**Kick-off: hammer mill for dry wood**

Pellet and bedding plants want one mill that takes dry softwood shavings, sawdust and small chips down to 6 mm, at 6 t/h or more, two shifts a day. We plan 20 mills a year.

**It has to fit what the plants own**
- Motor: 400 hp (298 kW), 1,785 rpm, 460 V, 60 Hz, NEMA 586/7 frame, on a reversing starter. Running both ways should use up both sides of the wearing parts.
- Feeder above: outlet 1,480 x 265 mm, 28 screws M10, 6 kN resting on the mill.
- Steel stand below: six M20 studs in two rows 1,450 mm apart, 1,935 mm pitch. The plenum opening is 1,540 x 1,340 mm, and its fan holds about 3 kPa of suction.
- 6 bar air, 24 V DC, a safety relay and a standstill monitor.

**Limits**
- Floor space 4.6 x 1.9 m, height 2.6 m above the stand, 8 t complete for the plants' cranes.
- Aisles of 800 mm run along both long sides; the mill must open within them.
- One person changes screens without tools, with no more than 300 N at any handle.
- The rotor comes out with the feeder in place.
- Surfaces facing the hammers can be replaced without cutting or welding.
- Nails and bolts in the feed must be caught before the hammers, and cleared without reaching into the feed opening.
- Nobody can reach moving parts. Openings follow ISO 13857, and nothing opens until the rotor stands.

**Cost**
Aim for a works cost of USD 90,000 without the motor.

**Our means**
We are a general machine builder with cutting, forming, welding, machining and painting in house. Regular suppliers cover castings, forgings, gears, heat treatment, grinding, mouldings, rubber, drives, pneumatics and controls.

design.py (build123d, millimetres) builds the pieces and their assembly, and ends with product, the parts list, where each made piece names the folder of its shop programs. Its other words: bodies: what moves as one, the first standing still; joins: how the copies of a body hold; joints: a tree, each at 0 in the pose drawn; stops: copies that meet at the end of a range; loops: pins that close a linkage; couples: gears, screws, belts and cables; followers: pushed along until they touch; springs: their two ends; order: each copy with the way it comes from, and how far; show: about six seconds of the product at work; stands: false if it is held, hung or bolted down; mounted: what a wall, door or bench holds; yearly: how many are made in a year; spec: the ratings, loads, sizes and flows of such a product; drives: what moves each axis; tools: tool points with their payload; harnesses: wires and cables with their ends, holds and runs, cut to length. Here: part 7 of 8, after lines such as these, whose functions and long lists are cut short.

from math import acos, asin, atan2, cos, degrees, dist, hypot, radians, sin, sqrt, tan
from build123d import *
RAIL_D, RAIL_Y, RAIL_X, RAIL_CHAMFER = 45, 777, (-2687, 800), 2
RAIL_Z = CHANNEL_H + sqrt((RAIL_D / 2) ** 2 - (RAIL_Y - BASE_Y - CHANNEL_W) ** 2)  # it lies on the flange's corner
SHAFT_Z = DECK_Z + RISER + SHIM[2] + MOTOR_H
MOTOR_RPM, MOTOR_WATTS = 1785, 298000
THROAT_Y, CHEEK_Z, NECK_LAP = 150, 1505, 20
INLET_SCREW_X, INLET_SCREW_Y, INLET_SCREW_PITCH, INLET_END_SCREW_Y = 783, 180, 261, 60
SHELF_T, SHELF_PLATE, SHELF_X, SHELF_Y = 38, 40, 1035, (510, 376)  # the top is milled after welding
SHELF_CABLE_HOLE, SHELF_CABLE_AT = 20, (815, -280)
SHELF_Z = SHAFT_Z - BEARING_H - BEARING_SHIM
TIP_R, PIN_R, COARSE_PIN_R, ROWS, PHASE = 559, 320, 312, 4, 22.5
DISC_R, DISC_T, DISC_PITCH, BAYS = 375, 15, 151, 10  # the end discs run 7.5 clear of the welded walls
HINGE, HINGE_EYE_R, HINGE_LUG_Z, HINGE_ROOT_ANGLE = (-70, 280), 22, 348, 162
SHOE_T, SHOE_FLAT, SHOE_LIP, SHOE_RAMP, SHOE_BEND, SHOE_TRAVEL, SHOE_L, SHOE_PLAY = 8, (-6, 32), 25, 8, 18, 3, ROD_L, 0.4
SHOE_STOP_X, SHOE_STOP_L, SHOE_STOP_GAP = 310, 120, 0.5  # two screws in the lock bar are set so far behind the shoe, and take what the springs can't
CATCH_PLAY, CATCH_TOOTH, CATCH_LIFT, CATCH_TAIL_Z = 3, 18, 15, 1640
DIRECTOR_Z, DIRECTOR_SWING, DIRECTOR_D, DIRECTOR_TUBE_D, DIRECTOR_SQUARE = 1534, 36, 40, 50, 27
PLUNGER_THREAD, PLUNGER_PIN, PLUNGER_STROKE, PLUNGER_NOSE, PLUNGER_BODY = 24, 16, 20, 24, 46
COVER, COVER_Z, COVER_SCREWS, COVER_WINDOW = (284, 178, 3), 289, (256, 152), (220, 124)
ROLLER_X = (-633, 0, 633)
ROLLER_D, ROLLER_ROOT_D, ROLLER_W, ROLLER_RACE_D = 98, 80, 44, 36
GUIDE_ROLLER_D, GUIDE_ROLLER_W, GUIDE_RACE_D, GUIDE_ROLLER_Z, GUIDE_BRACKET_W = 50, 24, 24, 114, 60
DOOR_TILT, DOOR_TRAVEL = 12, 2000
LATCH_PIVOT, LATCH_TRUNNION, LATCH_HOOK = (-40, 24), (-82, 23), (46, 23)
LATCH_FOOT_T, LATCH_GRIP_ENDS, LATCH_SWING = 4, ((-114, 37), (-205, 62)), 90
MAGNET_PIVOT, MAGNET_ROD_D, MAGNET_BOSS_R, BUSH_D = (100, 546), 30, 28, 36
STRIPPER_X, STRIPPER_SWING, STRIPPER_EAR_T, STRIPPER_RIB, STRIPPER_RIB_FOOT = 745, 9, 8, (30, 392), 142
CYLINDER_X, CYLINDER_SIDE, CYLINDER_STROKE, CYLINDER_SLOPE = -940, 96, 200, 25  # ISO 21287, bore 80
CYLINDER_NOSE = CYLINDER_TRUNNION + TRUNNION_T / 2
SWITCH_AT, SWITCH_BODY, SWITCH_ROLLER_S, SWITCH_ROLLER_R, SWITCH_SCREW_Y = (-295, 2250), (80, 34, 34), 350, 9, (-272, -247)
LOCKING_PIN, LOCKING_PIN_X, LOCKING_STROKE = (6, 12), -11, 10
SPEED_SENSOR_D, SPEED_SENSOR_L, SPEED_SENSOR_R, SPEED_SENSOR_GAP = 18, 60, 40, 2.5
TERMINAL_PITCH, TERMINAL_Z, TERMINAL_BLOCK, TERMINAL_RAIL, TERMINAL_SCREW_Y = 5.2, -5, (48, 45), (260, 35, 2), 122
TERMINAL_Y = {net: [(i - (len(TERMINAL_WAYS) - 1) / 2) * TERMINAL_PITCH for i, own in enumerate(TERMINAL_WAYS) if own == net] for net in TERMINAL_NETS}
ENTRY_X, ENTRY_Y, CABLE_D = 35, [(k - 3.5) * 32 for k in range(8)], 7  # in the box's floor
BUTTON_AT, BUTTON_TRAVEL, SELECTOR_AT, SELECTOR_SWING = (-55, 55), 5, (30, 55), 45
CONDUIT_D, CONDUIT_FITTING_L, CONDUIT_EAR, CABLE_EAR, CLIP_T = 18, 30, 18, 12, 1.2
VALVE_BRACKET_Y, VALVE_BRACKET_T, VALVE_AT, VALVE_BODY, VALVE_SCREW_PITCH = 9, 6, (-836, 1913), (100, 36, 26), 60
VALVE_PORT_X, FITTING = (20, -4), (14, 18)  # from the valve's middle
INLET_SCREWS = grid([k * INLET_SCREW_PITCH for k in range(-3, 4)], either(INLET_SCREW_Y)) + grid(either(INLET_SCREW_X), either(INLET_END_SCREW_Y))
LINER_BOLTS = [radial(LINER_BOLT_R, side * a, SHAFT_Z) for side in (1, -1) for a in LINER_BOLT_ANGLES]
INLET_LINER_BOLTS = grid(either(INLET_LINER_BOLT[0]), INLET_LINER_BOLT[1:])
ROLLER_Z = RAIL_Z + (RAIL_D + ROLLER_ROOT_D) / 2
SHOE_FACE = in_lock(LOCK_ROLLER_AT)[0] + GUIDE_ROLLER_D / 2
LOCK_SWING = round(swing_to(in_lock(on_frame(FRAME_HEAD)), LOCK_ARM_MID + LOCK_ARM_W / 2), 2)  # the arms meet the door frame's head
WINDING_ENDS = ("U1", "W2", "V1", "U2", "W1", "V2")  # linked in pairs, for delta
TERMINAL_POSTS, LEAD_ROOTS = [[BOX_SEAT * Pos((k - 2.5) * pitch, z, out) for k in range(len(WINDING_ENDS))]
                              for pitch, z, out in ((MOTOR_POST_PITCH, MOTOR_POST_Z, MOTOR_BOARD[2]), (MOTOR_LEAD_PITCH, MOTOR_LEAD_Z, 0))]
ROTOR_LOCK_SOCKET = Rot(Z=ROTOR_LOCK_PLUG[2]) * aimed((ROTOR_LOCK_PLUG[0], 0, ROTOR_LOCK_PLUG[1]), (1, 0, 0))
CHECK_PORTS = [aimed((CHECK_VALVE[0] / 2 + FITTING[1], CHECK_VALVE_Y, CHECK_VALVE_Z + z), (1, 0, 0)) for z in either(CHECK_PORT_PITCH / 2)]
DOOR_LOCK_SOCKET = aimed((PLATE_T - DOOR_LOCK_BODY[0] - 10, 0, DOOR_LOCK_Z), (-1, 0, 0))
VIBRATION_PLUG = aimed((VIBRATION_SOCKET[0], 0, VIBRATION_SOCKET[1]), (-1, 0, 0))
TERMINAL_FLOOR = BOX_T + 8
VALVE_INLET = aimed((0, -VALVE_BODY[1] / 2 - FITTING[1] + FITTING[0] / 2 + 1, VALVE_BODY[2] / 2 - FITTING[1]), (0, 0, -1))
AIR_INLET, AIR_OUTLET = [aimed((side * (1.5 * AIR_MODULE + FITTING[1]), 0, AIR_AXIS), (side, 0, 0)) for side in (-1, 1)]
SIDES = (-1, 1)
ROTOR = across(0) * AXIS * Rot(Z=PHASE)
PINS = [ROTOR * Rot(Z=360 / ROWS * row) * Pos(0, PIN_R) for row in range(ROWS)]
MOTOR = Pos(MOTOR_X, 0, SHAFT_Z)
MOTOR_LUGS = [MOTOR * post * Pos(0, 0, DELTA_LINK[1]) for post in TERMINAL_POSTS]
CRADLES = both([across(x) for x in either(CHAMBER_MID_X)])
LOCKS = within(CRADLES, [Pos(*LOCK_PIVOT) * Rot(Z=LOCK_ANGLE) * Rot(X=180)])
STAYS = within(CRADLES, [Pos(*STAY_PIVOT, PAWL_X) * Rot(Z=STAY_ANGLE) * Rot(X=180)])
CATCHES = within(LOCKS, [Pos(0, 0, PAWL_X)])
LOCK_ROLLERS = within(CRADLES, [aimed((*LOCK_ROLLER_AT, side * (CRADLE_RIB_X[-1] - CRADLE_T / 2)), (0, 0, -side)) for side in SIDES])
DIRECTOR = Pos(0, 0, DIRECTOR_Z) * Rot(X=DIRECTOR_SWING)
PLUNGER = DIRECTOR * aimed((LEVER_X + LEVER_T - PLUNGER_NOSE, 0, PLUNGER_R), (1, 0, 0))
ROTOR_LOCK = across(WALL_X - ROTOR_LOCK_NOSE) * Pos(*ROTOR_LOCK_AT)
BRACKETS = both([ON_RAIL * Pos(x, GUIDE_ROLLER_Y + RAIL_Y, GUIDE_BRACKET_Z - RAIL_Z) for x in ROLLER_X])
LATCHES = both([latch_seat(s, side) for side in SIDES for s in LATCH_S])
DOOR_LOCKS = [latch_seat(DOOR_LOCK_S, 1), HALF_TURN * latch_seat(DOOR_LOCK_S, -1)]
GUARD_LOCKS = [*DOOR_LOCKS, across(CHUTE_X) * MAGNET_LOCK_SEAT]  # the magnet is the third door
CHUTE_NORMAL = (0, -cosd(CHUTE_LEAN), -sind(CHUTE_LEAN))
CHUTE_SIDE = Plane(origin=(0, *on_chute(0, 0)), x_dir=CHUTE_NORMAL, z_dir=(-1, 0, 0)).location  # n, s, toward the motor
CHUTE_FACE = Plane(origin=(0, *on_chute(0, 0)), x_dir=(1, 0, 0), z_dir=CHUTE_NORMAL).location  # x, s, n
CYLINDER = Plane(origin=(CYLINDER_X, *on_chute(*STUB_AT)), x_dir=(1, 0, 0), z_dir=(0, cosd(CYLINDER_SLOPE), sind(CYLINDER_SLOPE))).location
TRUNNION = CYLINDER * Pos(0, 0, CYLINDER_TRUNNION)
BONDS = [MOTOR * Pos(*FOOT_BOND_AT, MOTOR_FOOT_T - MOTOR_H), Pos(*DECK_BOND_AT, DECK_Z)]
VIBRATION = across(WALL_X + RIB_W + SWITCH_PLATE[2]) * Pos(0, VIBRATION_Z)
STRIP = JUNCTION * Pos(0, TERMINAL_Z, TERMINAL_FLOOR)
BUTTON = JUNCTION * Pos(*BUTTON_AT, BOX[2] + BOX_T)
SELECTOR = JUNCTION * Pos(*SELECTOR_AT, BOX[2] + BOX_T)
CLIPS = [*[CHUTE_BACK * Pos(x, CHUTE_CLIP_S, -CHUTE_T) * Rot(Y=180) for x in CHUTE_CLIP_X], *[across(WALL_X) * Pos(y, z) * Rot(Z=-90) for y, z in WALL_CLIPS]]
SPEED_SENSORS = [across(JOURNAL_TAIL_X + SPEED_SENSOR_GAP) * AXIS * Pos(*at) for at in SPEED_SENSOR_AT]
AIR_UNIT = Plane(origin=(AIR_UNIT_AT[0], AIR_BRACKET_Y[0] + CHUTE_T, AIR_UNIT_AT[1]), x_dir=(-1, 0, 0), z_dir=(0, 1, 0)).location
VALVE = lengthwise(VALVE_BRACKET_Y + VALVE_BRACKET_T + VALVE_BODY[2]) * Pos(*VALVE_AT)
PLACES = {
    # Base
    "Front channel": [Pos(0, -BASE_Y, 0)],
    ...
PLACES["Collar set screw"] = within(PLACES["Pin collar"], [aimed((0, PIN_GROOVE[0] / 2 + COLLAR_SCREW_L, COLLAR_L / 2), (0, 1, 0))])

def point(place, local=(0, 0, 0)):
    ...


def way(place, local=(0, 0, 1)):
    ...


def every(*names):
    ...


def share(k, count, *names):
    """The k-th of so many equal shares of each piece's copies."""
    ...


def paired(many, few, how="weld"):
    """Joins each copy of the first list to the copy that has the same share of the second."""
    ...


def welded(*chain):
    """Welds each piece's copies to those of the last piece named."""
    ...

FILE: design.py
CHANNELS, WALLS, CHUTE_ENDS = every("Front channel", "Rear channel"), every("Drive wall", "Tail wall"), every("Chute drive end", "Chute tail end")
LATCH_WALLS = [WALLS[place.position.X > 0] for place in PLACES["Latch mount"]]
JOINS = [
    *[[copy, channel, "weld"] for copy in every("Bulkhead", "Motor deck", "Tail plate", "Outlet flange") + WALLS for channel in CHANNELS],
    *[join for name in ("Flange pad", "Door rail", "Guide strip") for join in paired(every(name), CHANNELS)],
    *welded("Bulkhead", "Deck gusset", "Drive wall", "Drive rib", "Drive brace", "Riser pad", "Motor deck"), *welded("Keeper strip", "Home strip", "Door rail"),
    *welded("Tail wall", "Tail bulkhead", "Tail plate"), *welded("Tail wall", "Tail bulkhead", "Tail rib", "Tail brace", "Tail deck"), *welded("Tail rib", "Switch plate"),
    *welded("Outlet flange", "Drive wall"), *welded("Roof stud", "Roof"), *paired(every("Tray rest"), ["Roof-1"]), *paired(every("Lifting lug"), ["Bulkhead-1", *WALLS]),
    *[[copy, wall, "weld"] for copy in every("Front frame", "Rear frame sill", "Rear frame head", "Roof", "Throat cheek", "Trough") for wall in WALLS],
    *[join for name in ("Neck end", "Bearing shelf") for join in paired(every(name), WALLS)],
    *paired(every("Drive rib", "Drive brace"), WALLS[:1]), *paired(every("Tail rib", "Tail brace"), WALLS[1:]),
    *paired(every("Drive rib", "Drive brace", "Tail rib", "Tail brace"), every("Bearing shelf")), ["Tunnel floor-1", "Bearing shelf-1", "weld"],
    *welded("Throat cheek", "Neck end", "Inlet flange"), *welded("Roof", "Throat cheek"), *welded("Divider seat", "Trough end", "Trough"),
    *paired(every("Roof"), every("Front frame", "Rear frame head")), *paired(every("Front frame", "Rear frame sill"), CHANNELS),
    *welded("Hinge lug", "Trough"), *welded("Pivot lug", "Throat cheek"), *paired(every("Latch mount"), LATCH_WALLS),
    *welded("Filler strap", "Filler jamb", "Slot filler"), *paired(every("Port plug"), every("Port cover")[:2]),
    *paired(every("Trim weight"), every("Rotor disc")[::BAYS]),
    *paired(every("Adapter sleeve"), every("Rotor shaft"), "press"), *paired(every("Bearing ring"), every("Adapter sleeve"), "press"), ["Bearing end cover-1", "Bearing base-2", "glue"],
    *[[rib, rod, "weld"] for k in range(4) for rib in share(k, 4, "Carriage rib") for rod in share(k, 4, "Carriage rod", "Carriage heel")],
    *paired(every("Screen"), every("Carriage heel"), "rests"), *[[screen, rib, "rests"] for rib, screen, _ in paired(every("Carriage rib"), every("Screen"))],
    *[join for name in ("Lock bar", "Lock handle", "Lock tie") for join in welded("Lock arm", name)],
    *welded("Director vane", "Director tube"), *paired(every("Director pin"), every("Director shaft"), "press"),
    *welded("Door pan", "Door side", "Skirt end", "Latch hook", "Tongue bracket", "Door flange"), *welded("Door side", "Door skirt", "Skirt end", "Handle boss", "Door lug", "Door pan"),
    *welded("Skirt end", "Guide bracket", "Door skirt"), *welded("Door keeper", "Rail retainer", "Skirt end"), *welded("Skirt end", "Roller beam"), *welded("Handle boss", "Door handle"),
    *paired(every("Latch grip"), every("Latch lever"), "press"),
    *paired(every("Long gasket"), every("Door flange"), "glue"), *paired(every("Short gasket"), every("Door flange"), "glue"),
    *[[copy, end, "weld"] for copy in every("Chute foot", "Feeder flange", "Chute front", "Chute rear") for end in CHUTE_ENDS],
    *welded("Chute front", "Chute rear", "Chute foot"), *welded("Chute front", "Chute rear", "Feeder flange"), *paired(every("Chute lug"), CHUTE_ENDS),
    *welded("Cylinder shelf", "Shelf gusset", "Valve bracket", "Chute drive end"), *welded("Cylinder cheek", "Shelf gusset", "Cylinder shelf"), *welded("Air bracket", "Chute rear"),
    *[[bar, end, "weld"] for bar in every("Magnet bar") for end in every("Magnet end")], *welded("Magnet end", "Arm stub", "Magnet arm"),
    *welded("Magnet end", "Magnet arm", "Magnet beam"), ["Magnet bracket-1", "Magnet end-2", "weld"],
    *[join for name in ("Magnet end", "Magnet arm") for join in paired(every("Arm bush"), every(name), "press")],
    *welded("Stripper ear", "Stripper plate"), *welded("Tray end", "Tray handle", "Iron tray"), *[["Iron tray-1", rest, "rests"] for rest in every("Tray rest", "Chute foot")],
    *welded("Guard mill end", "Guard handle boss", "Coupling guard"), *welded("Guard handle boss", "Guard handle"), *welded("Guard tunnel", "Guard mill end"),
    *welded("Guard collar", "Guard motor end"), ["Collar floor-1", "Guard baffle-1", "weld"],
    *welded("Guard motor end", "Inner guard"), *paired(every("Hood drive end", "Hood tail end"), every("Bearing hood")), *paired(every("Clinch nut"), every("Hood tail end"), "press"),
]

# ---- What moves ----
DOORS = ("front door", "rear door")
DOOR_WELDMENT = ("Door flange", "Door pan", "Door side", "Door skirt", "Skirt end", "Roller beam", "Guide bracket", "Door keeper", "Rail retainer", "Door handle", "Handle boss", "Door lug", "Latch hook", "Tongue bracket")
DOOR_FITTINGS = ("Long gasket", "Short gasket", "Door roller race", "Roller bolt", "Guide roller race", "Guide bolt", "Roller cover", "Cover screw")
TONGUES = [share(k, len(GUARD_LOCKS), "Lock tongue", "Tongue washer", "Tongue screw") for k in range(len(GUARD_LOCKS))]
BODIES = {
    "frame": every("Front channel"),
    "rotor": every("Rotor shaft", "Rotor key", "Key screw", "Rotor disc", "Disc ring", "Trim weight", "Rotor nut", "Rotor lock washer", "Hammer pin", "Long spacer", "Short spacer", "Edge spacer", "Pin collar", "Collar set screw",
                   "Bearing ring", "Adapter sleeve", "Tab washer", "Adapter nut", "Motor shaft", "Hub key", "Coupling hub", "Hub set screw", "Coupling element", "Element screw"),
    **{copy.lower(): [copy] for copy in every("Door roller", "Guide roller", "Lock roller", "Carriage catch", "Lock stay", "Latch bail", "Plunger pin", "Rotor lock pin", "Locking pin")},
    **{f"hammer row-{k + 1}": share(k, ROWS, "Hammer") for k in range(ROWS)},
    **{door: share(k, 2, *DOOR_WELDMENT, *DOOR_FITTINGS) + TONGUES[k] for k, door in enumerate(DOORS)},
    **{f"latch-{k + 1}": share(k, len(LATCHES), "Latch lever", "Latch grip") for k in range(len(LATCHES))},
    **{f"carriage-{k + 1}": share(k, 4, "Carriage rib", "Carriage rod", "Carriage heel", "Screen", "Lock roller race", "Lock roller bolt", "Lock roller nut") for k in range(4)},
    **{f"lock-{k + 1}": share(k, 4, "Lock arm", "Lock bar", "Lock handle", "Lock tie", "Shoe stop screw", "Shoe stop nut") for k in range(4)},
    **{f"shoe-{k + 1}": share(k, 4, "Lock shoe", "Spring bolt", "Jam nut") for k in range(4)},
    "director": [*every("Director shaft", "Director tube", "Director vane", "Director pin", "Director lever"), "End washer-3", "End screw-3", "Plunger body-1"],
    "magnet": every("Magnet end", "Magnet arm", "Arm bush", "Arm stub", "Magnet beam", "Magnet bar", "Magnet bracket", "Plate magnet", "Magnet strip", "Magnet screw", "Rod eye screw") + TONGUES[2],
    "stripper": every("Stripper plate", "Stripper ear"),
    "cylinder": every("Cylinder body", "Pilot check valve", "Trunnion block", "Cylinder screw", "Trunnion screw"),
    "ram": every("Cylinder rod"),
    "switch lever": every("Switch lever"),
    "stop button": every("Stop mushroom"),
    "selector": every("Selector knob"),
}

for k in range(4):
    BODIES[f"lock-{k + 1}"] += share(k, 4, "Lock spring")


def joint(kind, body, on, place, at=(0, 0, 0), axis=(0, 0, 1), **words):
    return {"name": body, "type": kind, "on": on, "moves": body, "at": point(place, at), "axis": way(place, axis), **words}


CARRIAGE_SWING, STAY_LIFT, BAIL_SWING = 33.15, 28.7, 155
LATCH_SLACK = (40, -27.2)  # lever and U-bolt, once that has left the hook's seat
MOTOR_TORQUE = round(MOTOR_WATTS / radians(6 * MOTOR_RPM))
SLACKENED = {f"{name}-{i + 1}": angle for i in range(4) for name, angle in zip(("latch", "latch bail"), LATCH_SLACK)}
UNLATCHED = [{f"locking pin-{k + 1}": LOCKING_STROKE, **{f"{name}-{4 * k + i + 1}": angle for i in range(4) for name, angle in (("latch", LATCH_SWING), ("latch bail", -BAIL_SWING))}} for k in range(2)]
DOOR_OPEN = [{**UNLATCHED[k], f"{door}.turn": side * -DOOR_TILT, f"{door}.slide": -DOOR_TRAVEL} for k, (door, side) in enumerate(zip(DOORS, SIDES))]
LOCKED = [[f"Lock shoe-{k + 1}", f"Lock roller-{2 * k + 1}"] for k in range(4)]
UNLOCKED = [{**DOOR_OPEN[k // 2], f"lock-{k + 1}": LOCK_SWING} for k in range(4)]
MAGNET_FREED = {"locking pin-3": LOCKING_STROKE}
JOINTS = [
    joint("hinge", "rotor", "frame", ROTOR),
    *[joint("hinge", f"hammer row-{k + 1}", "rotor", place, slack=True) for k, place in enumerate(PINS)],
    *[joint("hinge", f"latch-{k + 1}", "frame", place, (LATCH_PIVOT[0], 0, LATCH_PIVOT[1]), (0, 1, 0), range=[0, LATCH_SWING],
            after={f"latch bail-{k + 1}": -BAIL_SWING}, holds_by=[f"Latch lever-{k + 1}", f"Latch base-{k + 1}"]) for k, place in enumerate(LATCHES)],
    *[joint("hinge", f"latch bail-{k + 1}", f"latch-{k + 1}", place, (LATCH_TRUNNION[0], 0, LATCH_TRUNNION[1]), (0, 1, 0), slack=True) for k, place in enumerate(LATCHES)],
    *[joint("slide", f"locking pin-{k + 1}", "frame", place, range=[0, LOCKING_STROKE]) for k, place in enumerate(PLACES["Locking pin"])],
    *[joint("turn-slide", door, "frame", Pos(0, side * RAIL_Y, RAIL_Z), axis=(1, 0, 0), range={"turn": sorted([0, side * -DOOR_TILT]), "slide": [-DOOR_TRAVEL, 0]},
            after={**UNLATCHED[k], f"{door}.turn": side * -DOOR_TILT}, holds_by=[f"Latch hook-{4 * k + 2}", f"Latch bail-{4 * k + 2}"]) for k, (door, side) in enumerate(zip(DOORS, SIDES))],
    *[joint("hinge", copy.lower(), DOORS[i // len(ROLLER_X)], place, (0, 0, width / 2 + 1)) for name, width in (("Door roller", ROLLER_W), ("Guide roller", GUIDE_ROLLER_W))
      for i, (copy, place) in enumerate(zip(every(name), PLACES[name]))],
    *[joint("hinge", f"lock-{k + 1}", "frame", place, range=[0, LOCK_SWING], after=DOOR_OPEN[k // 2], holds_by="hand") for k, place in enumerate(LOCKS)],
    *[joint("slide", f"shoe-{k + 1}", f"lock-{k + 1}", place, (SHOE_FACE, 0, 0), (1, 0, 0), range=[-SHOE_TRAVEL, SHOE_STOP_GAP]) for k, place in enumerate(LOCKS)],
    *[joint("hinge", f"carriage-{k + 1}", "frame", place, (*HINGE, 0), range=[0, CARRIAGE_SWING], after={**UNLOCKED[k], f"carriage catch-{k + 1}": CATCH_LIFT}, holds_by=LOCKED[k][::-1])
      for k, place in enumerate(CRADLES)],
    *[joint("hinge", f"lock roller-{i + 1}", f"carriage-{i // 2 + 1}", place, (0, 0, GUIDE_ROLLER_W / 2 + 1)) for i, place in enumerate(LOCK_ROLLERS)],
    *[joint("hinge", f"carriage catch-{k + 1}", "frame", place, range=[0, CATCH_LIFT], after=UNLOCKED[k], holds_by="hand") for k, place in enumerate(CATCHES)],
    *[joint("hinge", f"lock stay-{k + 1}", "frame", place, range=[0, STAY_LIFT]) for k, place in enumerate(STAYS)],
    joint("hinge", "director", "frame", DIRECTOR, axis=(1, 0, 0), range=[-2 * DIRECTOR_SWING, 0], after={"plunger pin-1": PLUNGER_STROKE}, holds_by=["Plunger pin-1", "Tail wall-1"]),
    joint("slide", "plunger pin-1", "director", PLUNGER, range=[0, PLUNGER_STROKE], holds_by=["Plunger pin-1", "Plunger body-1"]),
    joint("slide", "rotor lock pin-1", "frame", ROTOR_LOCK, range=[-PLUNGER_STROKE, 0], after={"rotor": -PHASE}, holds_by=["Rotor lock pin-1", "Rotor lock-1"]),
    joint("hinge", "magnet", "frame", CHUTE_SIDE, (*MAGNET_PIVOT, 0)),
    joint("hinge", "stripper", "frame", CHUTE_SIDE, (*MAGNET_PIVOT, 0), range=[0, STRIPPER_SWING]),
    joint("hinge", "cylinder", "frame", TRUNNION, axis=(1, 0, 0)),
    joint("slide", "ram", "cylinder", CYLINDER, (0, 0, CYLINDER_NOSE), (0, 0, -1), range=[0, CYLINDER_STROKE], after=MAGNET_FREED),
    joint("hinge", "switch lever", "frame", PLACES["Switch lever"][0], (0, 0, -SWITCH_BODY[2]), range=[-25, 0]),
    joint("slide", "stop button", "frame", BUTTON, (0, 0, 8), (0, 0, -1), range=[0, BUTTON_TRAVEL], holds_by=["Stop mushroom-1", "Stop button-1"]),
    joint("hinge", "selector", "frame", SELECTOR, (0, 0, 6), range=[-SELECTOR_SWING, SELECTOR_SWING], holds_by=["Selector knob-1", "Magnet selector-1"]),
]

# ---- Order of assembly ----
UP, DOWN, FRONT, REAR, DRIVE, TAIL = [0, 0, 1], [0, 0, -1], [0, -1, 0], [0, 1, 0], [-1, 0, 0], [1, 0, 0]


def put(copies, direction, travel):
    return [{"put": copies, "from": direction, "travel": travel}]


def led(copies, *moves):
    """By several straight moves, listed from the place outward."""
    return [{"put": copies, "path": [list(move) for move in moves]}]


def swung(copies, place, angle, direction):
    """It comes in through a door, turned by an angle about its pivot."""
    return [{"put": copies, "turn": {"at": point(place), "axis": way(place), "angle": angle}, "from": direction, "travel": 800}]


def seated(names, travel, local=(0, 0, 1), copies=None):
    """Each copy comes along an axis of its own; those that come the same way share a step."""
    steps = {}
    for name in names.split(", "):
        for copy, place in zip(every(name), PLACES[name]):
            if copies is None or copy in copies:
                steps.setdefault((name, *way(place, local)), []).append(copy)
    return [step for (name, *direction), alike in steps.items() for step in put(alike, direction, travel)]


def each(names, direction, travel):
    return [step for name in names.split(", ") for step in put(every(name), direction, travel)]


def halves(names, direction, travel):
    """The first half of each piece's copies comes from the direction, the second from the one turned half round."""
    return [step for name in names.split(", ") for k in range(2) for step in put(share(k, 2, name), way(Rot(Z=180 * k), direction), travel)]


def group(name, steps):
    return [{"group": name, "steps": steps}]


def first(*copies):
    return [{"put": list(copies)}]


def liner_bolt_ways(wall):
    """Each bolt comes in between two rows of hammers, or down the throat."""
    ways = {}
    for copy, (y, z) in zip(share(wall, 2, "Liner bolt"), LINER_BOLTS + INLET_LINER_BOLTS):
        side = y if abs(y) > THROAT_Y else z - SHAFT_Z
        ways.setdefault((0, 0, 400) if z > CHEEK_Z else (0, 1000 if side > 0 else -1000, 0), []).append(copy)
    return ways


WELD_FRAME = [
    *first("Front channel-1"), *each("Bulkhead, Drive wall", REAR, 1500), *each("Trough, Tail wall", TAIL, 2000), *each("Outlet flange, Tail plate", REAR, 1500), *each("Rear channel", REAR, 200),
    *[step for k, side in enumerate(SIDES) for step in led([f"Trough end-{k + 1}"], (side * 50, 0, 0), (0, 0, 1600))],
    *each("Motor deck", UP, 1800), *seated("Riser pad", 50), *halves("Deck gusset, Flange pad, Guide strip", FRONT, 200),
    *put(every("Lifting lug")[:4], DRIVE, 200), *put(every("Lifting lug")[4:], TAIL, 200),
    *each("Divider seat", UP, 1600), *halves("Throat cheek", FRONT, 700), *each("Neck end, Inlet flange", UP, 200),
    *[step for k in range(2) for step in seated("Hinge lug", 500, (-1, 0, 0), every("Hinge lug")[k::2])], *halves("Pivot lug", FRONT, 500),
    *halves("Roof", FRONT, 600), *seated("Front frame, Rear frame sill, Rear frame head", 400),
    *halves("Door rail, Keeper strip, Home strip", FRONT, 200), *seated("Roof stud", 60), *each("Tray rest", UP, 150),
    *each("Drive rib, Drive brace", DRIVE, 2200), *each("Tail deck, Tail bulkhead, Tail rib, Tail brace", TAIL, 400), *halves("Bearing shelf", DRIVE, 400),
    *each("Tunnel floor", DRIVE, 2000), *seated("Switch plate", 100), *seated("Latch mount", 200),
]
# The stacked rotor is balanced in two planes by its trim weights, to 10 kg mm in each. The hardfaced hammers are weighed, and hung so that
# opposite rows with their pins and spacers differ by 20 g at most, and opposite bays by 5: together within ISO 21940-11 G6.3 (39 kg mm).
BUILD_ROTOR = group("rotor", [
    *first("Rotor shaft-1"), *seated("Rotor key", 40, (0, 1, 0)), *seated("Key screw", 60), *put(["Rotor lock washer-1"], DRIVE, 600), *put(["Rotor nut-1"], DRIVE, 600),
    *[step for k in range(BAYS + 1) for name in ("Disc ring", "Rotor disc")[k == 0:] for step in put([f"{name}-{k + (name == 'Rotor disc')}"], TAIL, 1900)],
    *put(["Rotor lock washer-2"], TAIL, 300), *put(["Rotor nut-2"], TAIL, 300), *seated("Trim weight, Long spacer, Short spacer, Edge spacer, Pin collar, Hammer", 400, (0, 1, 0)),
    *each("Hammer pin", TAIL, 1900), *seated("Collar set screw", 300),
])


def fit_bearing(k, out, rings, seals):
    """It slides onto the journal in its base, with the sleeve slack; the cap goes on once the nut is tight."""
    return [*group(f"bearing {k + 1}", [*first(f"Adapter sleeve-{k + 1}"), *put(share(k, 2, "Bearing outer ring", "Bearing ring"), out, 120), *put([f"Tab washer-{k + 1}"], out, 50),
                                        *put([f"Adapter nut-{k + 1}"], out, 50), *seated("Locating ring", 50, copies=rings), *put([f"Bearing base-{k + 1}"], DOWN, 150), *put(seals, UP, 150)]),
            *put([f"@bearing {k + 1}"], out, 600)]


def fit_guard_lock(k):
    """The lock goes on with its tongue in it, which sets the tongue in the slots of its bracket."""
    screws = share(len(LATCHES) + k, len(LATCHES + GUARD_LOCKS), "Latch screw") + TONGUES[k]
    return [*put(share(k, len(GUARD_LOCKS), "Door lock", "Locking pin", "Lock tongue"), TAIL, 100), *seated("Latch screw, Tongue washer, Tongue screw", 100, copies=screws)]


FIT_ROTOR = [
    *[step for name in ("Trough liner", "Cutter shim", "Cutter bar") for step in led(every(name), (0, 0, 100), (0, -1000, 0))], *seated("Cutter washer, Cutter bolt", 100), *put(["@rotor"], REAR, 1500),
    *[step for k in range(2) for step in group(f"filler {k + 1}", [*first(f"Slot filler-{k + 1}"), *put([f"Filler strap-{k + 1}"], (DRIVE, TAIL)[k], 50), *put([f"Filler jamb-{k + 1}"], REAR, 50)])
      + put([f"@filler {k + 1}"], (DRIVE, TAIL)[k], 600)],
    *seated("Strap screw", 100),
    *[step for half in [*share(0, 2, "Seal plate"), *every("Seal ring", "Seal spacer"), *share(1, 2, "Seal plate")] for step in seated(half.split("-")[0], 600, copies=[half])],
    *seated("Seal screw", 600), *halves("Bearing shim", DRIVE, 400), *fit_bearing(0, DRIVE, every("Locating ring"), every("Lip seal")[:2]), *fit_bearing(1, TAIL, [], every("Lip seal", "Bearing end cover")[2:]),
    *seated("Bearing cap, Cap bolt, Grease nipple", 150), *halves("Locating block", DRIVE, 400), *seated("Block screw", 150),
    *seated("Bearing washer, Bearing bolt", 200), *[step for k, side in enumerate(SIDES) for step in led(share(k, 2, "Bearing nut"), (0, 0, -70), (side * 200, 0, 0))],
]
FIT_CHAMBER = [
    *halves("Liner", FRONT, 1000), *[step for k, side in enumerate(SIDES) for step in led([f"Inlet liner-{k + 1}"], (-side * 45, 0, 0), (0, 0, 500))],
    *[step for k, side in enumerate(SIDES) for out, bolts in liner_bolt_ways(k).items() for step in led(bolts, (-side * 72, 0, 0), out)],
    *seated("Liner nut", 30), *led(every("Divider shim"), (0, 0, 50), (0, -1000, 0)), *put(["Divider-1"], FRONT, 1000), *seated("Divider dowel", 1000), *put(["Divider-2"], REAR, 1000),
    *seated("Divider washer, Divider bolt", 100),
    *[step for k in range(2) for step in led([f"Deflector-{k + 1}"], (0, (2 * k - 1) * 10, 0), (0, (2 * k - 1) * 800, 0))], *seated("Deflector screw, Divider screw", 50),
    *group("director", [*first("Director tube-1"), *seated("Director vane", 50)]),
    {"put": ["@director"], "turn": {"at": point(DIRECTOR), "axis": TAIL, "angle": -DIRECTOR_SWING}, "from": UP, "travel": 500},
    *each("Director shaft", TAIL, 1700), *seated("Director pin", 60), *each("Director lever", TAIL, 50), *put(["End washer-3"], TAIL, 50), *put(["End screw-3"], TAIL, 50),
    *put(every("Plunger body", "Plunger pin"), TAIL, 100), *put(every("Rotor lock", "Rotor lock pin"), TAIL, 100),
]
for k in range(4):
    out, pivots = FRONT if k < 2 else REAR, share(k, 4, "Pivot screw")
    own = share(k, 4, "Lock roller bolt", "Lock roller nut", "Spring bolt", "Shoe stop nut", "Shoe stop screw")
    FIT_CHAMBER += [
        *group(f"carriage {k + 1}", [*first(*share(k, 4, "Carriage rib")), *put(share(k, 4, "Carriage rod", "Carriage heel"), TAIL, 800), *put([f"Screen-{k + 1}"], TAIL, 800),
                                     *[step for i in (2 * k + 1, 2 * k + 2) for step in put([f"Lock roller-{i}", f"Lock roller race-{i}"], UP, 100)], *seated("Lock roller bolt, Lock roller nut", 100, copies=own)]),
        *led([f"@carriage {k + 1}"], (0, 300 * out[1], 0), (0, 0, 85), (0, 700 * out[1], 0)), *seated("Pivot screw", 40, copies=pivots[:2]),
        *swung([f"Carriage catch-{k + 1}"], CATCHES[k], CATCH_LIFT - 1, way(CRADLES[k] * Rot(Z=3), (-1, 0, 0))), *seated("Pivot screw", 40, copies=pivots[4:5]),
        *group(f"lock {k + 1}", [*first(f"Lock bar-{k + 1}"), *put([f"Lock arm-{2 * k + 1}"], way(LOCKS[k], (0, 0, -1)), 120), *put([f"Lock arm-{2 * k + 2}"], way(LOCKS[k]), 120),
                                 *put(share(k, 4, "Lock handle", "Lock tie", "Lock shoe"), TAIL, 800),
                                 *[step for i in (2 * k + 1, 2 * k + 2) for step in put([f"Lock spring-{i}", f"Jam nut-{i}"], way(LOCKS[k], (0, 1, 0)), 100)],
                                 *seated("Spring bolt, Shoe stop nut, Shoe stop screw", 200, copies=own)]),
        *swung([f"@lock {k + 1}"], LOCKS[k], LOCK_SWING - 10, out), *seated("Pivot screw", 40, copies=pivots[2:4]),
        *swung([f"Lock stay-{k + 1}"], STAYS[k], STAY_LIFT - 9, way(STAYS[k] * Rot(Z=STAY_LIFT - 9), (1, 0, 0))), *led(pivots[5:], *[way(CRADLES[k], move) for move in ((0, 0, 40), (-150, -100, 0), (-600, 0, 0))]),
    ]
FIT_DOORS = []
for k, (door, side) in enumerate(zip(DOORS, SIDES)):
    own, out, turn = share(k, 2, *DOOR_WELDMENT, *DOOR_FITTINGS, "Door roller", "Guide roller"), [0, side, 0], Rot(Z=180 * k)
    ends = [step for name in ("Door side", "Rail retainer", "Skirt end", "Door keeper", "Handle boss") for i, copy in enumerate(share(k, 2, name)) for step in put([copy], way(turn, (DRIVE, TAIL)[i]), 100)]
    FIT_DOORS += [
        *group(door, [*first(f"Door flange-{k + 1}"), *put([f"Door pan-{k + 1}"], out, 400), *put([f"Door skirt-{k + 1}"], out, 200), *put([f"Roller beam-{k + 1}"], TAIL, 1700),
                      *put(share(k, 2, "Guide bracket"), [0, -side, 0], 300), *ends[:-1], *put([f"Door handle-{k + 1}"], out, 100), ends[-1], *put([f"Door lug-{k + 1}"], UP, 200),
                      *seated("Latch hook", 100, (1, 0, 0), own), *seated("Tongue bracket", 100, copies=own), *seated("Long gasket, Short gasket", 50, (0, 0, -1), own),
                      *[step for i in range(3 * k, 3 * k + 3) for step in led([f"Door roller-{i + 1}", f"Door roller race-{i + 1}"], (0, 0, COVER_Z - ROLLER_Z), (0, side * 150, 0))], *seated("Roller bolt", 100, copies=own),
                      *[step for i in range(3 * k, 3 * k + 3) for step in put([f"Guide roller-{i + 1}", f"Guide roller race-{i + 1}"], way(BRACKETS[i], (0, 1, 0)), 200)],
                      *seated("Guide bolt, Roller cover, Cover screw", 100, copies=own)]),
        {"put": [f"@{door}"], "turn": {"at": [0, side * RAIL_Y, RAIL_Z], "axis": TAIL, "angle": -side * DOOR_TILT}, "from": TAIL, "travel": 2100},
    ]
FIT_DOORS += [
    *seated("Door stop", 150, (0, -1, 0)), *seated("Stop washer, Stop screw, Rail cap, Rail cap screw", 100),
    *[step for k, place in enumerate(LATCHES) for step in led(share(k, len(LATCHES), "Latch base", "Latch lever", "Latch grip", "Latch bail"), way(place, (6, 0, 0)), way(place, (0, 0, 100)))],
    *seated("Latch screw", 100, copies=every("Latch screw")[:4 * len(LATCHES)]), *fit_guard_lock(0), *fit_guard_lock(1),
]
FIT_DRIVE = [
    *group("baffle", [*first("Guard baffle-1"), *each("Collar floor", DRIVE, 50)]), *put(["Guard baffle-2"], DRIVE, 1900), *put(["@baffle"], DRIVE, 1900), *seated("Baffle screw", 100),
    *each("Motor riser", UP, 200), *[step for k, side in enumerate(SIDES) for name in ("Riser washer", "Riser bolt") for step in led(every(name)[k::2], (0, 0, 58), (0, side * 150, 0))],
    *seated("Motor shim", 150, (0, -1, 0)), *seated("Hub key", 100, (0, 1, 0), ["Hub key-2"]), *put(["Coupling hub-2"], DRIVE, 150),
    *group("motor", [*first(*every("Motor frame", "Motor cowl", "Motor terminal box", "Motor eyebolt", "Motor shaft")), *seated("Hub key", 100, (0, 1, 0), ["Hub key-1"]),
                     *put(["Coupling hub-1"], TAIL, 150)]), *put(["@motor"], UP, 1400),
    *[step for k, side in enumerate(SIDES) for name, lift in (("Motor washer", 5), ("Motor bolt", 92)) for step in led(every(name)[k::2], (0, 0, lift), (0, side * 300, 0))],
    *[step for k, side in enumerate(SIDES) for step in led(every("Motor nut")[k::2], (0, 0, -32), (0, side * 200, 0))],
    *seated("Earth screw", 50), *seated("Hub set screw", 200), *seated("Coupling element", 300, (-1, 0, 0)), *seated("Element screw", 100),
]
FIT_HOODS = [
    *group("drive hood", [*first("Bearing hood-1"), *each("Hood drive end", DRIVE, 50)]), *led(["@drive hood"], (-20, 0, 0), (0, 0, 330), (-300, 0, 0)),
    *seated("Speed sensor", 150), *group("tail hood", [*first("Hood tail end-1"), *seated("Clinch nut", 20), *put(["Bearing hood-2"], DRIVE, 50)]), *put(["@tail hood"], TAIL, 400),
    *[step for k, side in enumerate(SIDES) for step in led(share(0, 2, "Hood screw")[k::2], (0, 0, 100), (-200, 0, 0), (0, side * 800, 0))], *put(share(1, 2, "Hood screw"), UP, 100),
]
FIT_GUARDS = [
    *group("inner guard", [*first("Inner guard-1"), *each("Guard motor end, Guard collar", DRIVE, 100)]), *put(["@inner guard"], UP, 1000),
    *group("coupling guard", [*first("Coupling guard-1"), *each("Guard mill end, Guard tunnel", TAIL, 100), *halves("Guard handle boss, Guard handle", FRONT, 100)]), *put(["@coupling guard"], UP, 1000),
    *seated("Guard washer, Guard screw, Guard foot screw", 50), *put(["Port cover-3"], DRIVE, 50),
    *[step for k, (out, inward) in enumerate(((DRIVE, TAIL), (TAIL, DRIVE)), 1)
      for step in group(f"port cover {k}", [*first(f"Port cover-{k}"), *put([f"Port plug-{k}"], inward, 50)]) + put([f"@port cover {k}"], out, 50)],
    *seated("Port screw, Roof cover, Wing nut", 60), *each("Anchor stud", DOWN, 100),
    *[step for name in ("Anchor plate", "Anchor washer", "Anchor nut") for k, side in enumerate(SIDES) for step in led(share(k, 2, name), (0, 0, 52), (0, side * 200, 0))],
]
FIT_MAGNET = [
    *group("chute", [*first("Chute foot-1"), *each("Chute drive end, Chute tail end", UP, 100), *each("Chute front", FRONT, 500), *each("Chute rear, Air bracket", REAR, 500), *each("Feeder flange", UP, 50),
                     *halves("Chute lug", DRIVE, 100), *each("Cylinder shelf, Shelf gusset, Valve bracket", DRIVE, 100), *put(every("Cylinder cheek"), way(CYLINDER, (0, -1, 0)), 100)]), *put(["@chute"], UP, 200),
    *group("stripper", [*first("Stripper plate-1"), *put(every("Stripper ear"), list(CHUTE_NORMAL), 50)]), *put(["@stripper"], list(CHUTE_NORMAL), 300),
    *group("magnet", [*first(*every("Magnet beam", "Magnet bar")), *halves("Magnet end, Magnet arm, Arm stub", DRIVE, 100), *each("Magnet bracket", TAIL, 200), *halves("Arm bush", DRIVE, 200),
                      *seated("Plate magnet, Magnet strip, Magnet screw", 150)]),
    *put(["@magnet"], list(CHUTE_NORMAL), 300), *each("Magnet rod", TAIL, 1700),
    *[step for name in ("Stop sleeve", "Sleeve screw") for copy, side in zip(every(name), SIDES) for step in led([copy], (-side * 40, 0, 0), way(CHUTE_FACE, (0, 0, 200)))], *seated("Sleeve nut", 100),
    *seated("End washer, End screw", 50, copies=["End washer-1", "End washer-2", "End screw-1", "End screw-2"]),
    *group("cylinder", [*first(*every("Cylinder body", "Cylinder rod", "Pilot check valve")), *seated("Trunnion block", 200, (0, 0, -1)), *seated("Cylinder screw", 200)]),
    *put(["@cylinder"], way(CYLINDER, (0, -1, 0)), 200), *each("Outer cheek", DRIVE, 50), *seated("Cheek screw, Trunnion screw, Rod eye screw", 50),
    *put(every("Limit switch", "Switch lever"), DRIVE, 100), *seated("Switch screw", 100), *fit_guard_lock(2),
    *[step for side in SIDES for step in led([copy for copy, (x, y) in zip(every("Chute screw"), INLET_SCREWS) if y == side * INLET_SCREW_Y], (0, 0, 18), (0, side * 400, 0))],
    *[step for side in SIDES for step in led([copy for copy, (x, y) in zip(every("Chute screw"), INLET_SCREWS) if x == side * INLET_SCREW_X and abs(y) < INLET_SCREW_Y], (0, 0, 18), (0, 60, 0), (side * 300, 0, 0))],
    *group("tray", [*first("Iron tray-1"), *halves("Tray end", DRIVE, 50), *each("Tray handle", FRONT, 50)]), *led(["@tray"], (0, 0, 10), (0, -400, 0)),
]
FIT_CONTROLS = [
    *seated("Vibration switch, Vibration switch screw", 150), *seated("Junction box, Box screw, Terminal strip, Strip screw", 120),
    *[step for name in ("Cable gland", "Site socket") for step in led(every(name), (0, 0, -15), (200, 0, 0))], *led(every("Conduit fitting"), (0, 0, 15), (200, 0, 0)),
    *seated("Solenoid valve", 300, (0, 0, -1)), *seated("Valve screw", 300), *seated("Air service unit, Air unit screw, Conduit clip, Cable clip, Clip screw", 150),
    *group("lid", [*first("Box lid-1"), *put(every("Stop button", "Stop mushroom"), TAIL, 60), *put(every("Magnet selector", "Selector knob"), TAIL, 60)]), *put(["@lid"], TAIL, 100), *seated("Lid screw", 50),
    *seated("Motor delta link, Terminal bolt", 150), *each("Motor box lid", FRONT, 100), *seated("Motor lid screw, Motor hub plug", 50),
]
ORDER = WELD_FRAME + BUILD_ROTOR + FIT_ROTOR + FIT_CHAMBER + FIT_HOODS + FIT_DOORS + FIT_DRIVE + FIT_GUARDS + FIT_MAGNET + FIT_CONTROLS


# ---- Circuits ----
# Power: 460 V, 450 A and earth from the site's reversing starter, through the two hubs of the motor's terminal box; a lead bonds the motor to the base.
# Safety, at site socket 1: two channels from the site's safety relay, which finds shorts between them, and drops the starter.
#   A0 - stop button - A1 - front door - A2 - vibration switch - A3 - rotor lock - A4 - rear door - A5 - magnet's lock - A6
#   B0 - stop button - B1 - front door - B2 - rotor lock - B3 - rear door - B4 - magnet's lock - B5
#   UNLOCK (24 V DC, 1.2 A) frees both doors, the magnet and the rotor lock.
# Magnet: UNLOCK - stop button - JOG - selector - OPEN or SHUT coil of the air valve, so it moves only at standstill, and while the selector is held.
#   In its middle the selector joins MAG to SHUT: the cylinder keeps the magnet pressed home, but only once it is there.
# Control, at site socket 2: 24 V DC, 1 A. The site's standstill monitor gives UNLOCK only with the starter off, no pulse on SPEED1 or SPEED2, and one
#   of them high; both low, or pulses on one alone, is a fault that keeps all locked. The limit switch (MAG) permits the feeder.
# Air: 6 bar from the site, at the service unit; one hose goes on to the valve, and two from there to the pilot check valve on the cylinder.
ALONG, WIRED_AFTER = [0, 1, 0], every("Clip screw")[-1]
FROM_BELOW = {  # the nets on the pins of each unit whose cores enter the strip from below
    "Door lock-1": {1: "A1", 2: "A2", 3: "B1", 4: "B2", 7: "0V", 8: "UNLOCK"},
    "Vibration switch-1": {1: "A2", 4: "A3"},
    "Rotor lock-1": {1: "A3", 2: "A4", 3: "B2", 4: "B3", 7: "0V", 8: "UNLOCK"},
    "Speed sensor-1": {1: "+24V", 3: "0V", 4: "SPEED1"},
    "Speed sensor-2": {1: "+24V", 3: "0V", 4: "SPEED2"},
    "Site socket-1": {1: "A0", 2: "A6", 3: "B0", 4: "B5", 7: "0V", 8: "UNLOCK"},
    "Site socket-2": {1: "SPEED1", 2: "+24V", 3: "SPEED2", 4: "MAG", 7: "0V"},
    "Door lock-2": {1: "A4", 2: "A5", 3: "B3", 4: "B4", 7: "0V", 8: "UNLOCK"},
}
FROM_ABOVE = {
    "Stop button-1": {1: "A0", 2: "A1", 3: "B0", 4: "B1", 5: "UNLOCK", 6: "JOG"},
    "Magnet selector-1": {1: "JOG", 2: "MAG", 3: "OPEN", 4: "SHUT"},
    "Magnet section": {1: "+24V", 2: "MAG", 3: "OPEN", 4: "SHUT", 5: "0V"},
    "Door lock-3": {1: "A5", 2: "A6", 3: "B4", 4: "B5", 7: "0V", 8: "UNLOCK"},
}


def terminals(*names):
    """The strip's end of a harness: every core has a clamp of its own, on a way of its net."""
    side, units = (1, FROM_ABOVE) if names[0] in FROM_ABOVE else (-1, FROM_BELOW)
    ways = [TERMINAL_Y[net][[other for other in units if net in units[other].values()].index(name)] for name in names for net in units[name].values()]
    middle, *clamps = [point(STRIP, (y, side * TERMINAL_BLOCK[0] / 2, ENTRY_X - TERMINAL_FLOOR)) for y in (sum(ways) / len(ways), *ways)]
    return {"on": "Terminal strip-1", "by": "ferrule", "at": middle, "out": [0, 0, side], "row": ALONG, "pins": {str(i + 1): clamp for i, clamp in enumerate(clamps)}}


def clip_holds(name, d, numbers):
    places = {k: PLACES[name][k - 1] for k in numbers}
    return {f"clip {k}": {"by": f"{name}-{k}", "at": point(place, (0, 0, d / 2 + CLIP_T)), "along": way(place, (1, 0, 0))} for k, place in places.items()}


M12_COLOURS = {4: ("brown", "white", "blue", "black"), 8: ("white", "brown", "green", "yellow", "grey", "pink", "blue", "red")}
M12_CORES = {4: 0.75, 8: 0.34}  # mm2


def m12_plug(copy, socket, nets):
    return {"on": copy, "by": f"M12 {max(nets)}", "at": point(socket), "out": way(socket), "keyed": "label"}


def m12_cable(nets, taken=0):
    """Its cores follow so many others at the strip."""
    poles = max(nets)
    return {"kind": f"{poles}x{M12_CORES[poles]} PUR cable", "d": CABLE_D, "from": "sensor", "to": "box",
            "cores": [[net, str(pin), str(taken + i + 1), M12_COLOURS[poles][pin - 1], 0.25] for i, (pin, net) in enumerate(nets.items())]}


def sensor_cable(copy, socket, gland, lead, inside, clips=()):
    """From a plug M12 through a gland, with so much free inside the box, to the terminals."""
    place, nets = PLACES["Cable gland"][gland], FROM_BELOW[copy]
    return {"name": copy.replace("-", " ") + " cable", "after": WIRED_AFTER,
            "ends": {"sensor": m12_plug(copy, socket, nets), "box": terminals(copy)},
            "holds": {"gland": {"by": f"Cable gland-{gland + 1}", "at": point(place, (0, 0, 12)), "along": UP}, **clip_holds("Cable clip", CABLE_D, clips)},
            "runs": [["sensor", *lead, "gland", inside, "box"]], "cables": [m12_cable(nets)]}


def door_cable(k, side, gland, inside):
    lead = [160, f"clip {k + 3}", 240, [802, side * 182, 1185], [812, side * 172, 1135], [822, side * 135, 1118]]
    return sensor_cable(f"Door lock-{k + 1}", DOOR_LOCKS[k] * DOOR_LOCK_SOCKET, gland, lead, inside, [k + 3])


def site_socket(k, inside):
    copy, place = every("Site socket")[k], PLACES["Site socket"][k]
    return {"name": f"Site socket {k + 1}", "after": WIRED_AFTER,
            "ends": {"socket": {"on": copy, "by": "lead", "at": point(place, (0, 0, -8)), "out": UP, "row": ALONG, "pitch": 1.6}, "box": terminals(copy)},
            "runs": [["socket", inside, "box"]],
            "wires": [[net, f"socket.{pin}", f"box.{i + 1}", f"0.25 mm2 {M12_COLOURS[8][pin - 1]}", 1.2] for i, (pin, net) in enumerate(FROM_BELOW[copy].items())]}


def lid_switch(copy, place, lead):
    return {"name": copy[:-2], "after": WIRED_AFTER,
            "ends": {"switch": {"on": copy, "by": "screw", "at": point(place, (0, 0, -40)), "out": DRIVE, "row": ALONG, "pitch": 3.5}, "box": terminals(copy)},
            "runs": [["switch", *lead, "box"]],
            "wires": [[net, f"box.{pin}", f"switch.{pin}", f"0.75 mm2 {M12_COLOURS[8][pin - 1]}", 0.15] for pin, net in FROM_ABOVE[copy].items()]}


def hose(k, lead):
    port, fitting = CYLINDER * CHECK_PORTS[k], (VALVE_PORT_X[k], VALVE_BODY[1] / 2 + FITTING[1], VALVE_BODY[2] / 2)
    return {"name": ("Closing", "Opening")[k] + " hose", "after": WIRED_AFTER,
            "ends": {"cylinder": {"on": "Pilot check valve-1", "by": "fitting", "at": point(port), "out": way(port)}, "valve": {"on": "Solenoid valve-1", "by": "fitting", "at": point(VALVE, fitting), "out": UP}},
            "runs": [["cylinder", *lead, "valve"]], "cables": [{"kind": "black PU hose 8x6", "d": 8, "from": "cylinder", "to": "valve"}]}


def motor_lead(k):
    """One end of a winding; the lug of a site's cable goes under the same bolt."""
    bolt = every("Terminal bolt")[k]
    return {"name": f"Motor lead {WINDING_ENDS[k]}", "after": bolt,
            "ends": {"winding": {"on": "Motor frame-1", "by": "lead", "at": point(MOTOR * LEAD_ROOTS[k]), "out": FRONT},
                     "post": {"on": bolt, "by": "ring M16", "at": point(MOTOR_LUGS[k]), "out": DOWN, "row": FRONT}},
            "runs": [["winding", 148, "post"]],
            "wires": [[f"L{k // 2 + 1}", "post.1", "winding.1", "120 mm2 silicone 600 V black", 260]]}


HARNESSES = [
    *[motor_lead(k) for k in range(len(WINDING_ENDS))],
    {"name": "Motor bond", "after": "Earth screw-2",
     "ends": {"motor": {"on": "Earth screw-1", "by": "ring M10", "at": point(BONDS[0]), "out": TAIL, "row": UP}, "base": {"on": "Earth screw-2", "by": "ring M10", "at": point(BONDS[1]), "out": FRONT, "row": UP}},
     "runs": [["motor", 340, [-1740, 345, 590], [-1720, 345, 490], "base"]], "wires": [["PE", "motor.1", "base.1", "35 mm2 flex green-yellow"]]},
    door_cable(0, -1, 0, 96),
    door_cable(1, 1, 5, 135),
    sensor_cable("Vibration switch-1", VIBRATION * VIBRATION_PLUG, 1,
                 [390, [1040, -170, 590], [950, -205, 570], [830, -215, 565], "clip 1", 415, [805, -250, 700], [*SHELF_CABLE_AT, SHELF_Z - SHELF_T], [*SHELF_CABLE_AT, SHELF_Z], [803, -265, 900], "clip 2",
                  305, [800, -230, 1070], [810, -160, 1090], [822, -98, 1102]], 81, (1, 2)),
    sensor_cable("Rotor lock-1", ROTOR_LOCK * ROTOR_LOCK_SOCKET, 2, [180, [858, -105, 1108], [838, -60, 1115]], 90),
    *[sensor_cable(f"Speed sensor-{k + 1}", SPEED_SENSORS[k] * Pos(0, 0, SPEED_SENSOR_L), k + 3,
                   [200, [1135, side * 32, 995], [1100, side * 35, 1025], [1060, side * 35, 1025], f"clip {k + 5}", 310, [1010, side * 35, 1112], [930, side * 35, 1105], [850, side * 22, 1112]], inside, [k + 5])
      for k, (side, inside) in enumerate(zip(SIDES, (81, 87)))],
    {"name": "Magnet section", "after": WIRED_AFTER,
     "ends": {"switch": {"on": "Limit switch-1", "by": "lead", "at": point(PLACES["Limit switch"][0], (SWITCH_BODY[0] - 20 + CONDUIT_FITTING_L, 0, -SWITCH_BODY[2] / 2)), "out": REAR, "row": UP, "pitch": 2.5},
              "valve": {"on": "Solenoid valve-1", "by": "lead", "at": point(VALVE, (VALVE_BODY[0] / 2 + 15, VALVE_BODY[1] / 2 - 3, VALVE_BODY[2] / 2)), "out": UP, "row": TAIL, "pitch": 2.5},
              "sensor": m12_plug("Door lock-3", GUARD_LOCKS[2] * DOOR_LOCK_SOCKET, FROM_ABOVE["Door lock-3"]), "box": terminals("Magnet section", "Door lock-3")},
     "holds": {**clip_holds("Conduit clip", CONDUIT_D, range(1, len(CLIPS) + 1)), "branch": {"at": point(CLIPS[0], (50, 0, CONDUIT_D / 2 + CLIP_T + 2)), "along": TAIL},
               **clip_holds("Cable clip", CABLE_D, [7]), "tee": {"at": [795, 60, 2105], "along": [0.15, 0.7, -0.7]},
               "fitting": {"by": "Conduit fitting-1", "at": point(PLACES["Conduit fitting"][0], (0, 0, CONDUIT_FITTING_L / 2)), "along": DOWN}},
     "runs": [{"via": ["switch", 255, [-768, -110, 2228], [-760, -40, 2205], [-730, -20, 2195], "branch", 50, "clip 1", 422, "clip 2", 422, "clip 3", 422, "clip 4",
                       235, [740, -10, 2180], "tee", 545, [825, 190, 1980], [805, 295, 1800], "clip 5", 131, "clip 6", 320, [815, 260, 1490], [825, 140, 1490], "fitting"], "cover": "conduit 13"},
              {"via": ["valve", 312, [-762, 50, 2040], [-730, 10, 2150], "branch"], "cover": "sleeve"}, ["sensor", 85, "clip 7", 140, "tee"], ["fitting", 120, "box"]],
     "cables": [m12_cable(FROM_ABOVE["Door lock-3"], len(FROM_ABOVE["Magnet section"]))],
     "wires": [["+24V", "box.1", "switch.1", "0.75 mm2 brown", 0.1], ["MAG", "switch.2", "box.2", "0.75 mm2 black", 0.1],
               ["OPEN", "box.3", "valve.1", "0.75 mm2 red", 0.15], ["SHUT", "box.4", "valve.2", "0.75 mm2 white", 0.15], ["0V", "valve.3", "box.5", "0.75 mm2 blue", 0.15]]},
    site_socket(0, 78),
    site_socket(1, 106),
    lid_switch("Stop button-1", BUTTON, [155, [815, -75, 1365], [815, -25, 1360]]),
    lid_switch("Magnet selector-1", SELECTOR, [150, [812, 20, 1368], [808, 60, 1365]]),

    {"name": "Supply hose", "after": WIRED_AFTER,
     "ends": {"unit": {"on": "Air service unit-1", "by": "fitting", "at": point(AIR_UNIT * AIR_OUTLET), "out": DRIVE}, "valve": {"on": "Solenoid valve-1", "by": "fitting", "at": point(VALVE * VALVE_INLET), "out": REAR}},
     "runs": [["unit", 375, [-660, 160, 1985], [-745, 145, 1925], [-815, 100, 1890], "valve"]], "cables": [{"kind": "black PU hose 8x6", "d": 8, "from": "unit", "to": "valve"}]},
    hose(0, [200, [-835, -5, 2050]]),
    hose(1, [185, [-855, 20, 2060]]),
]
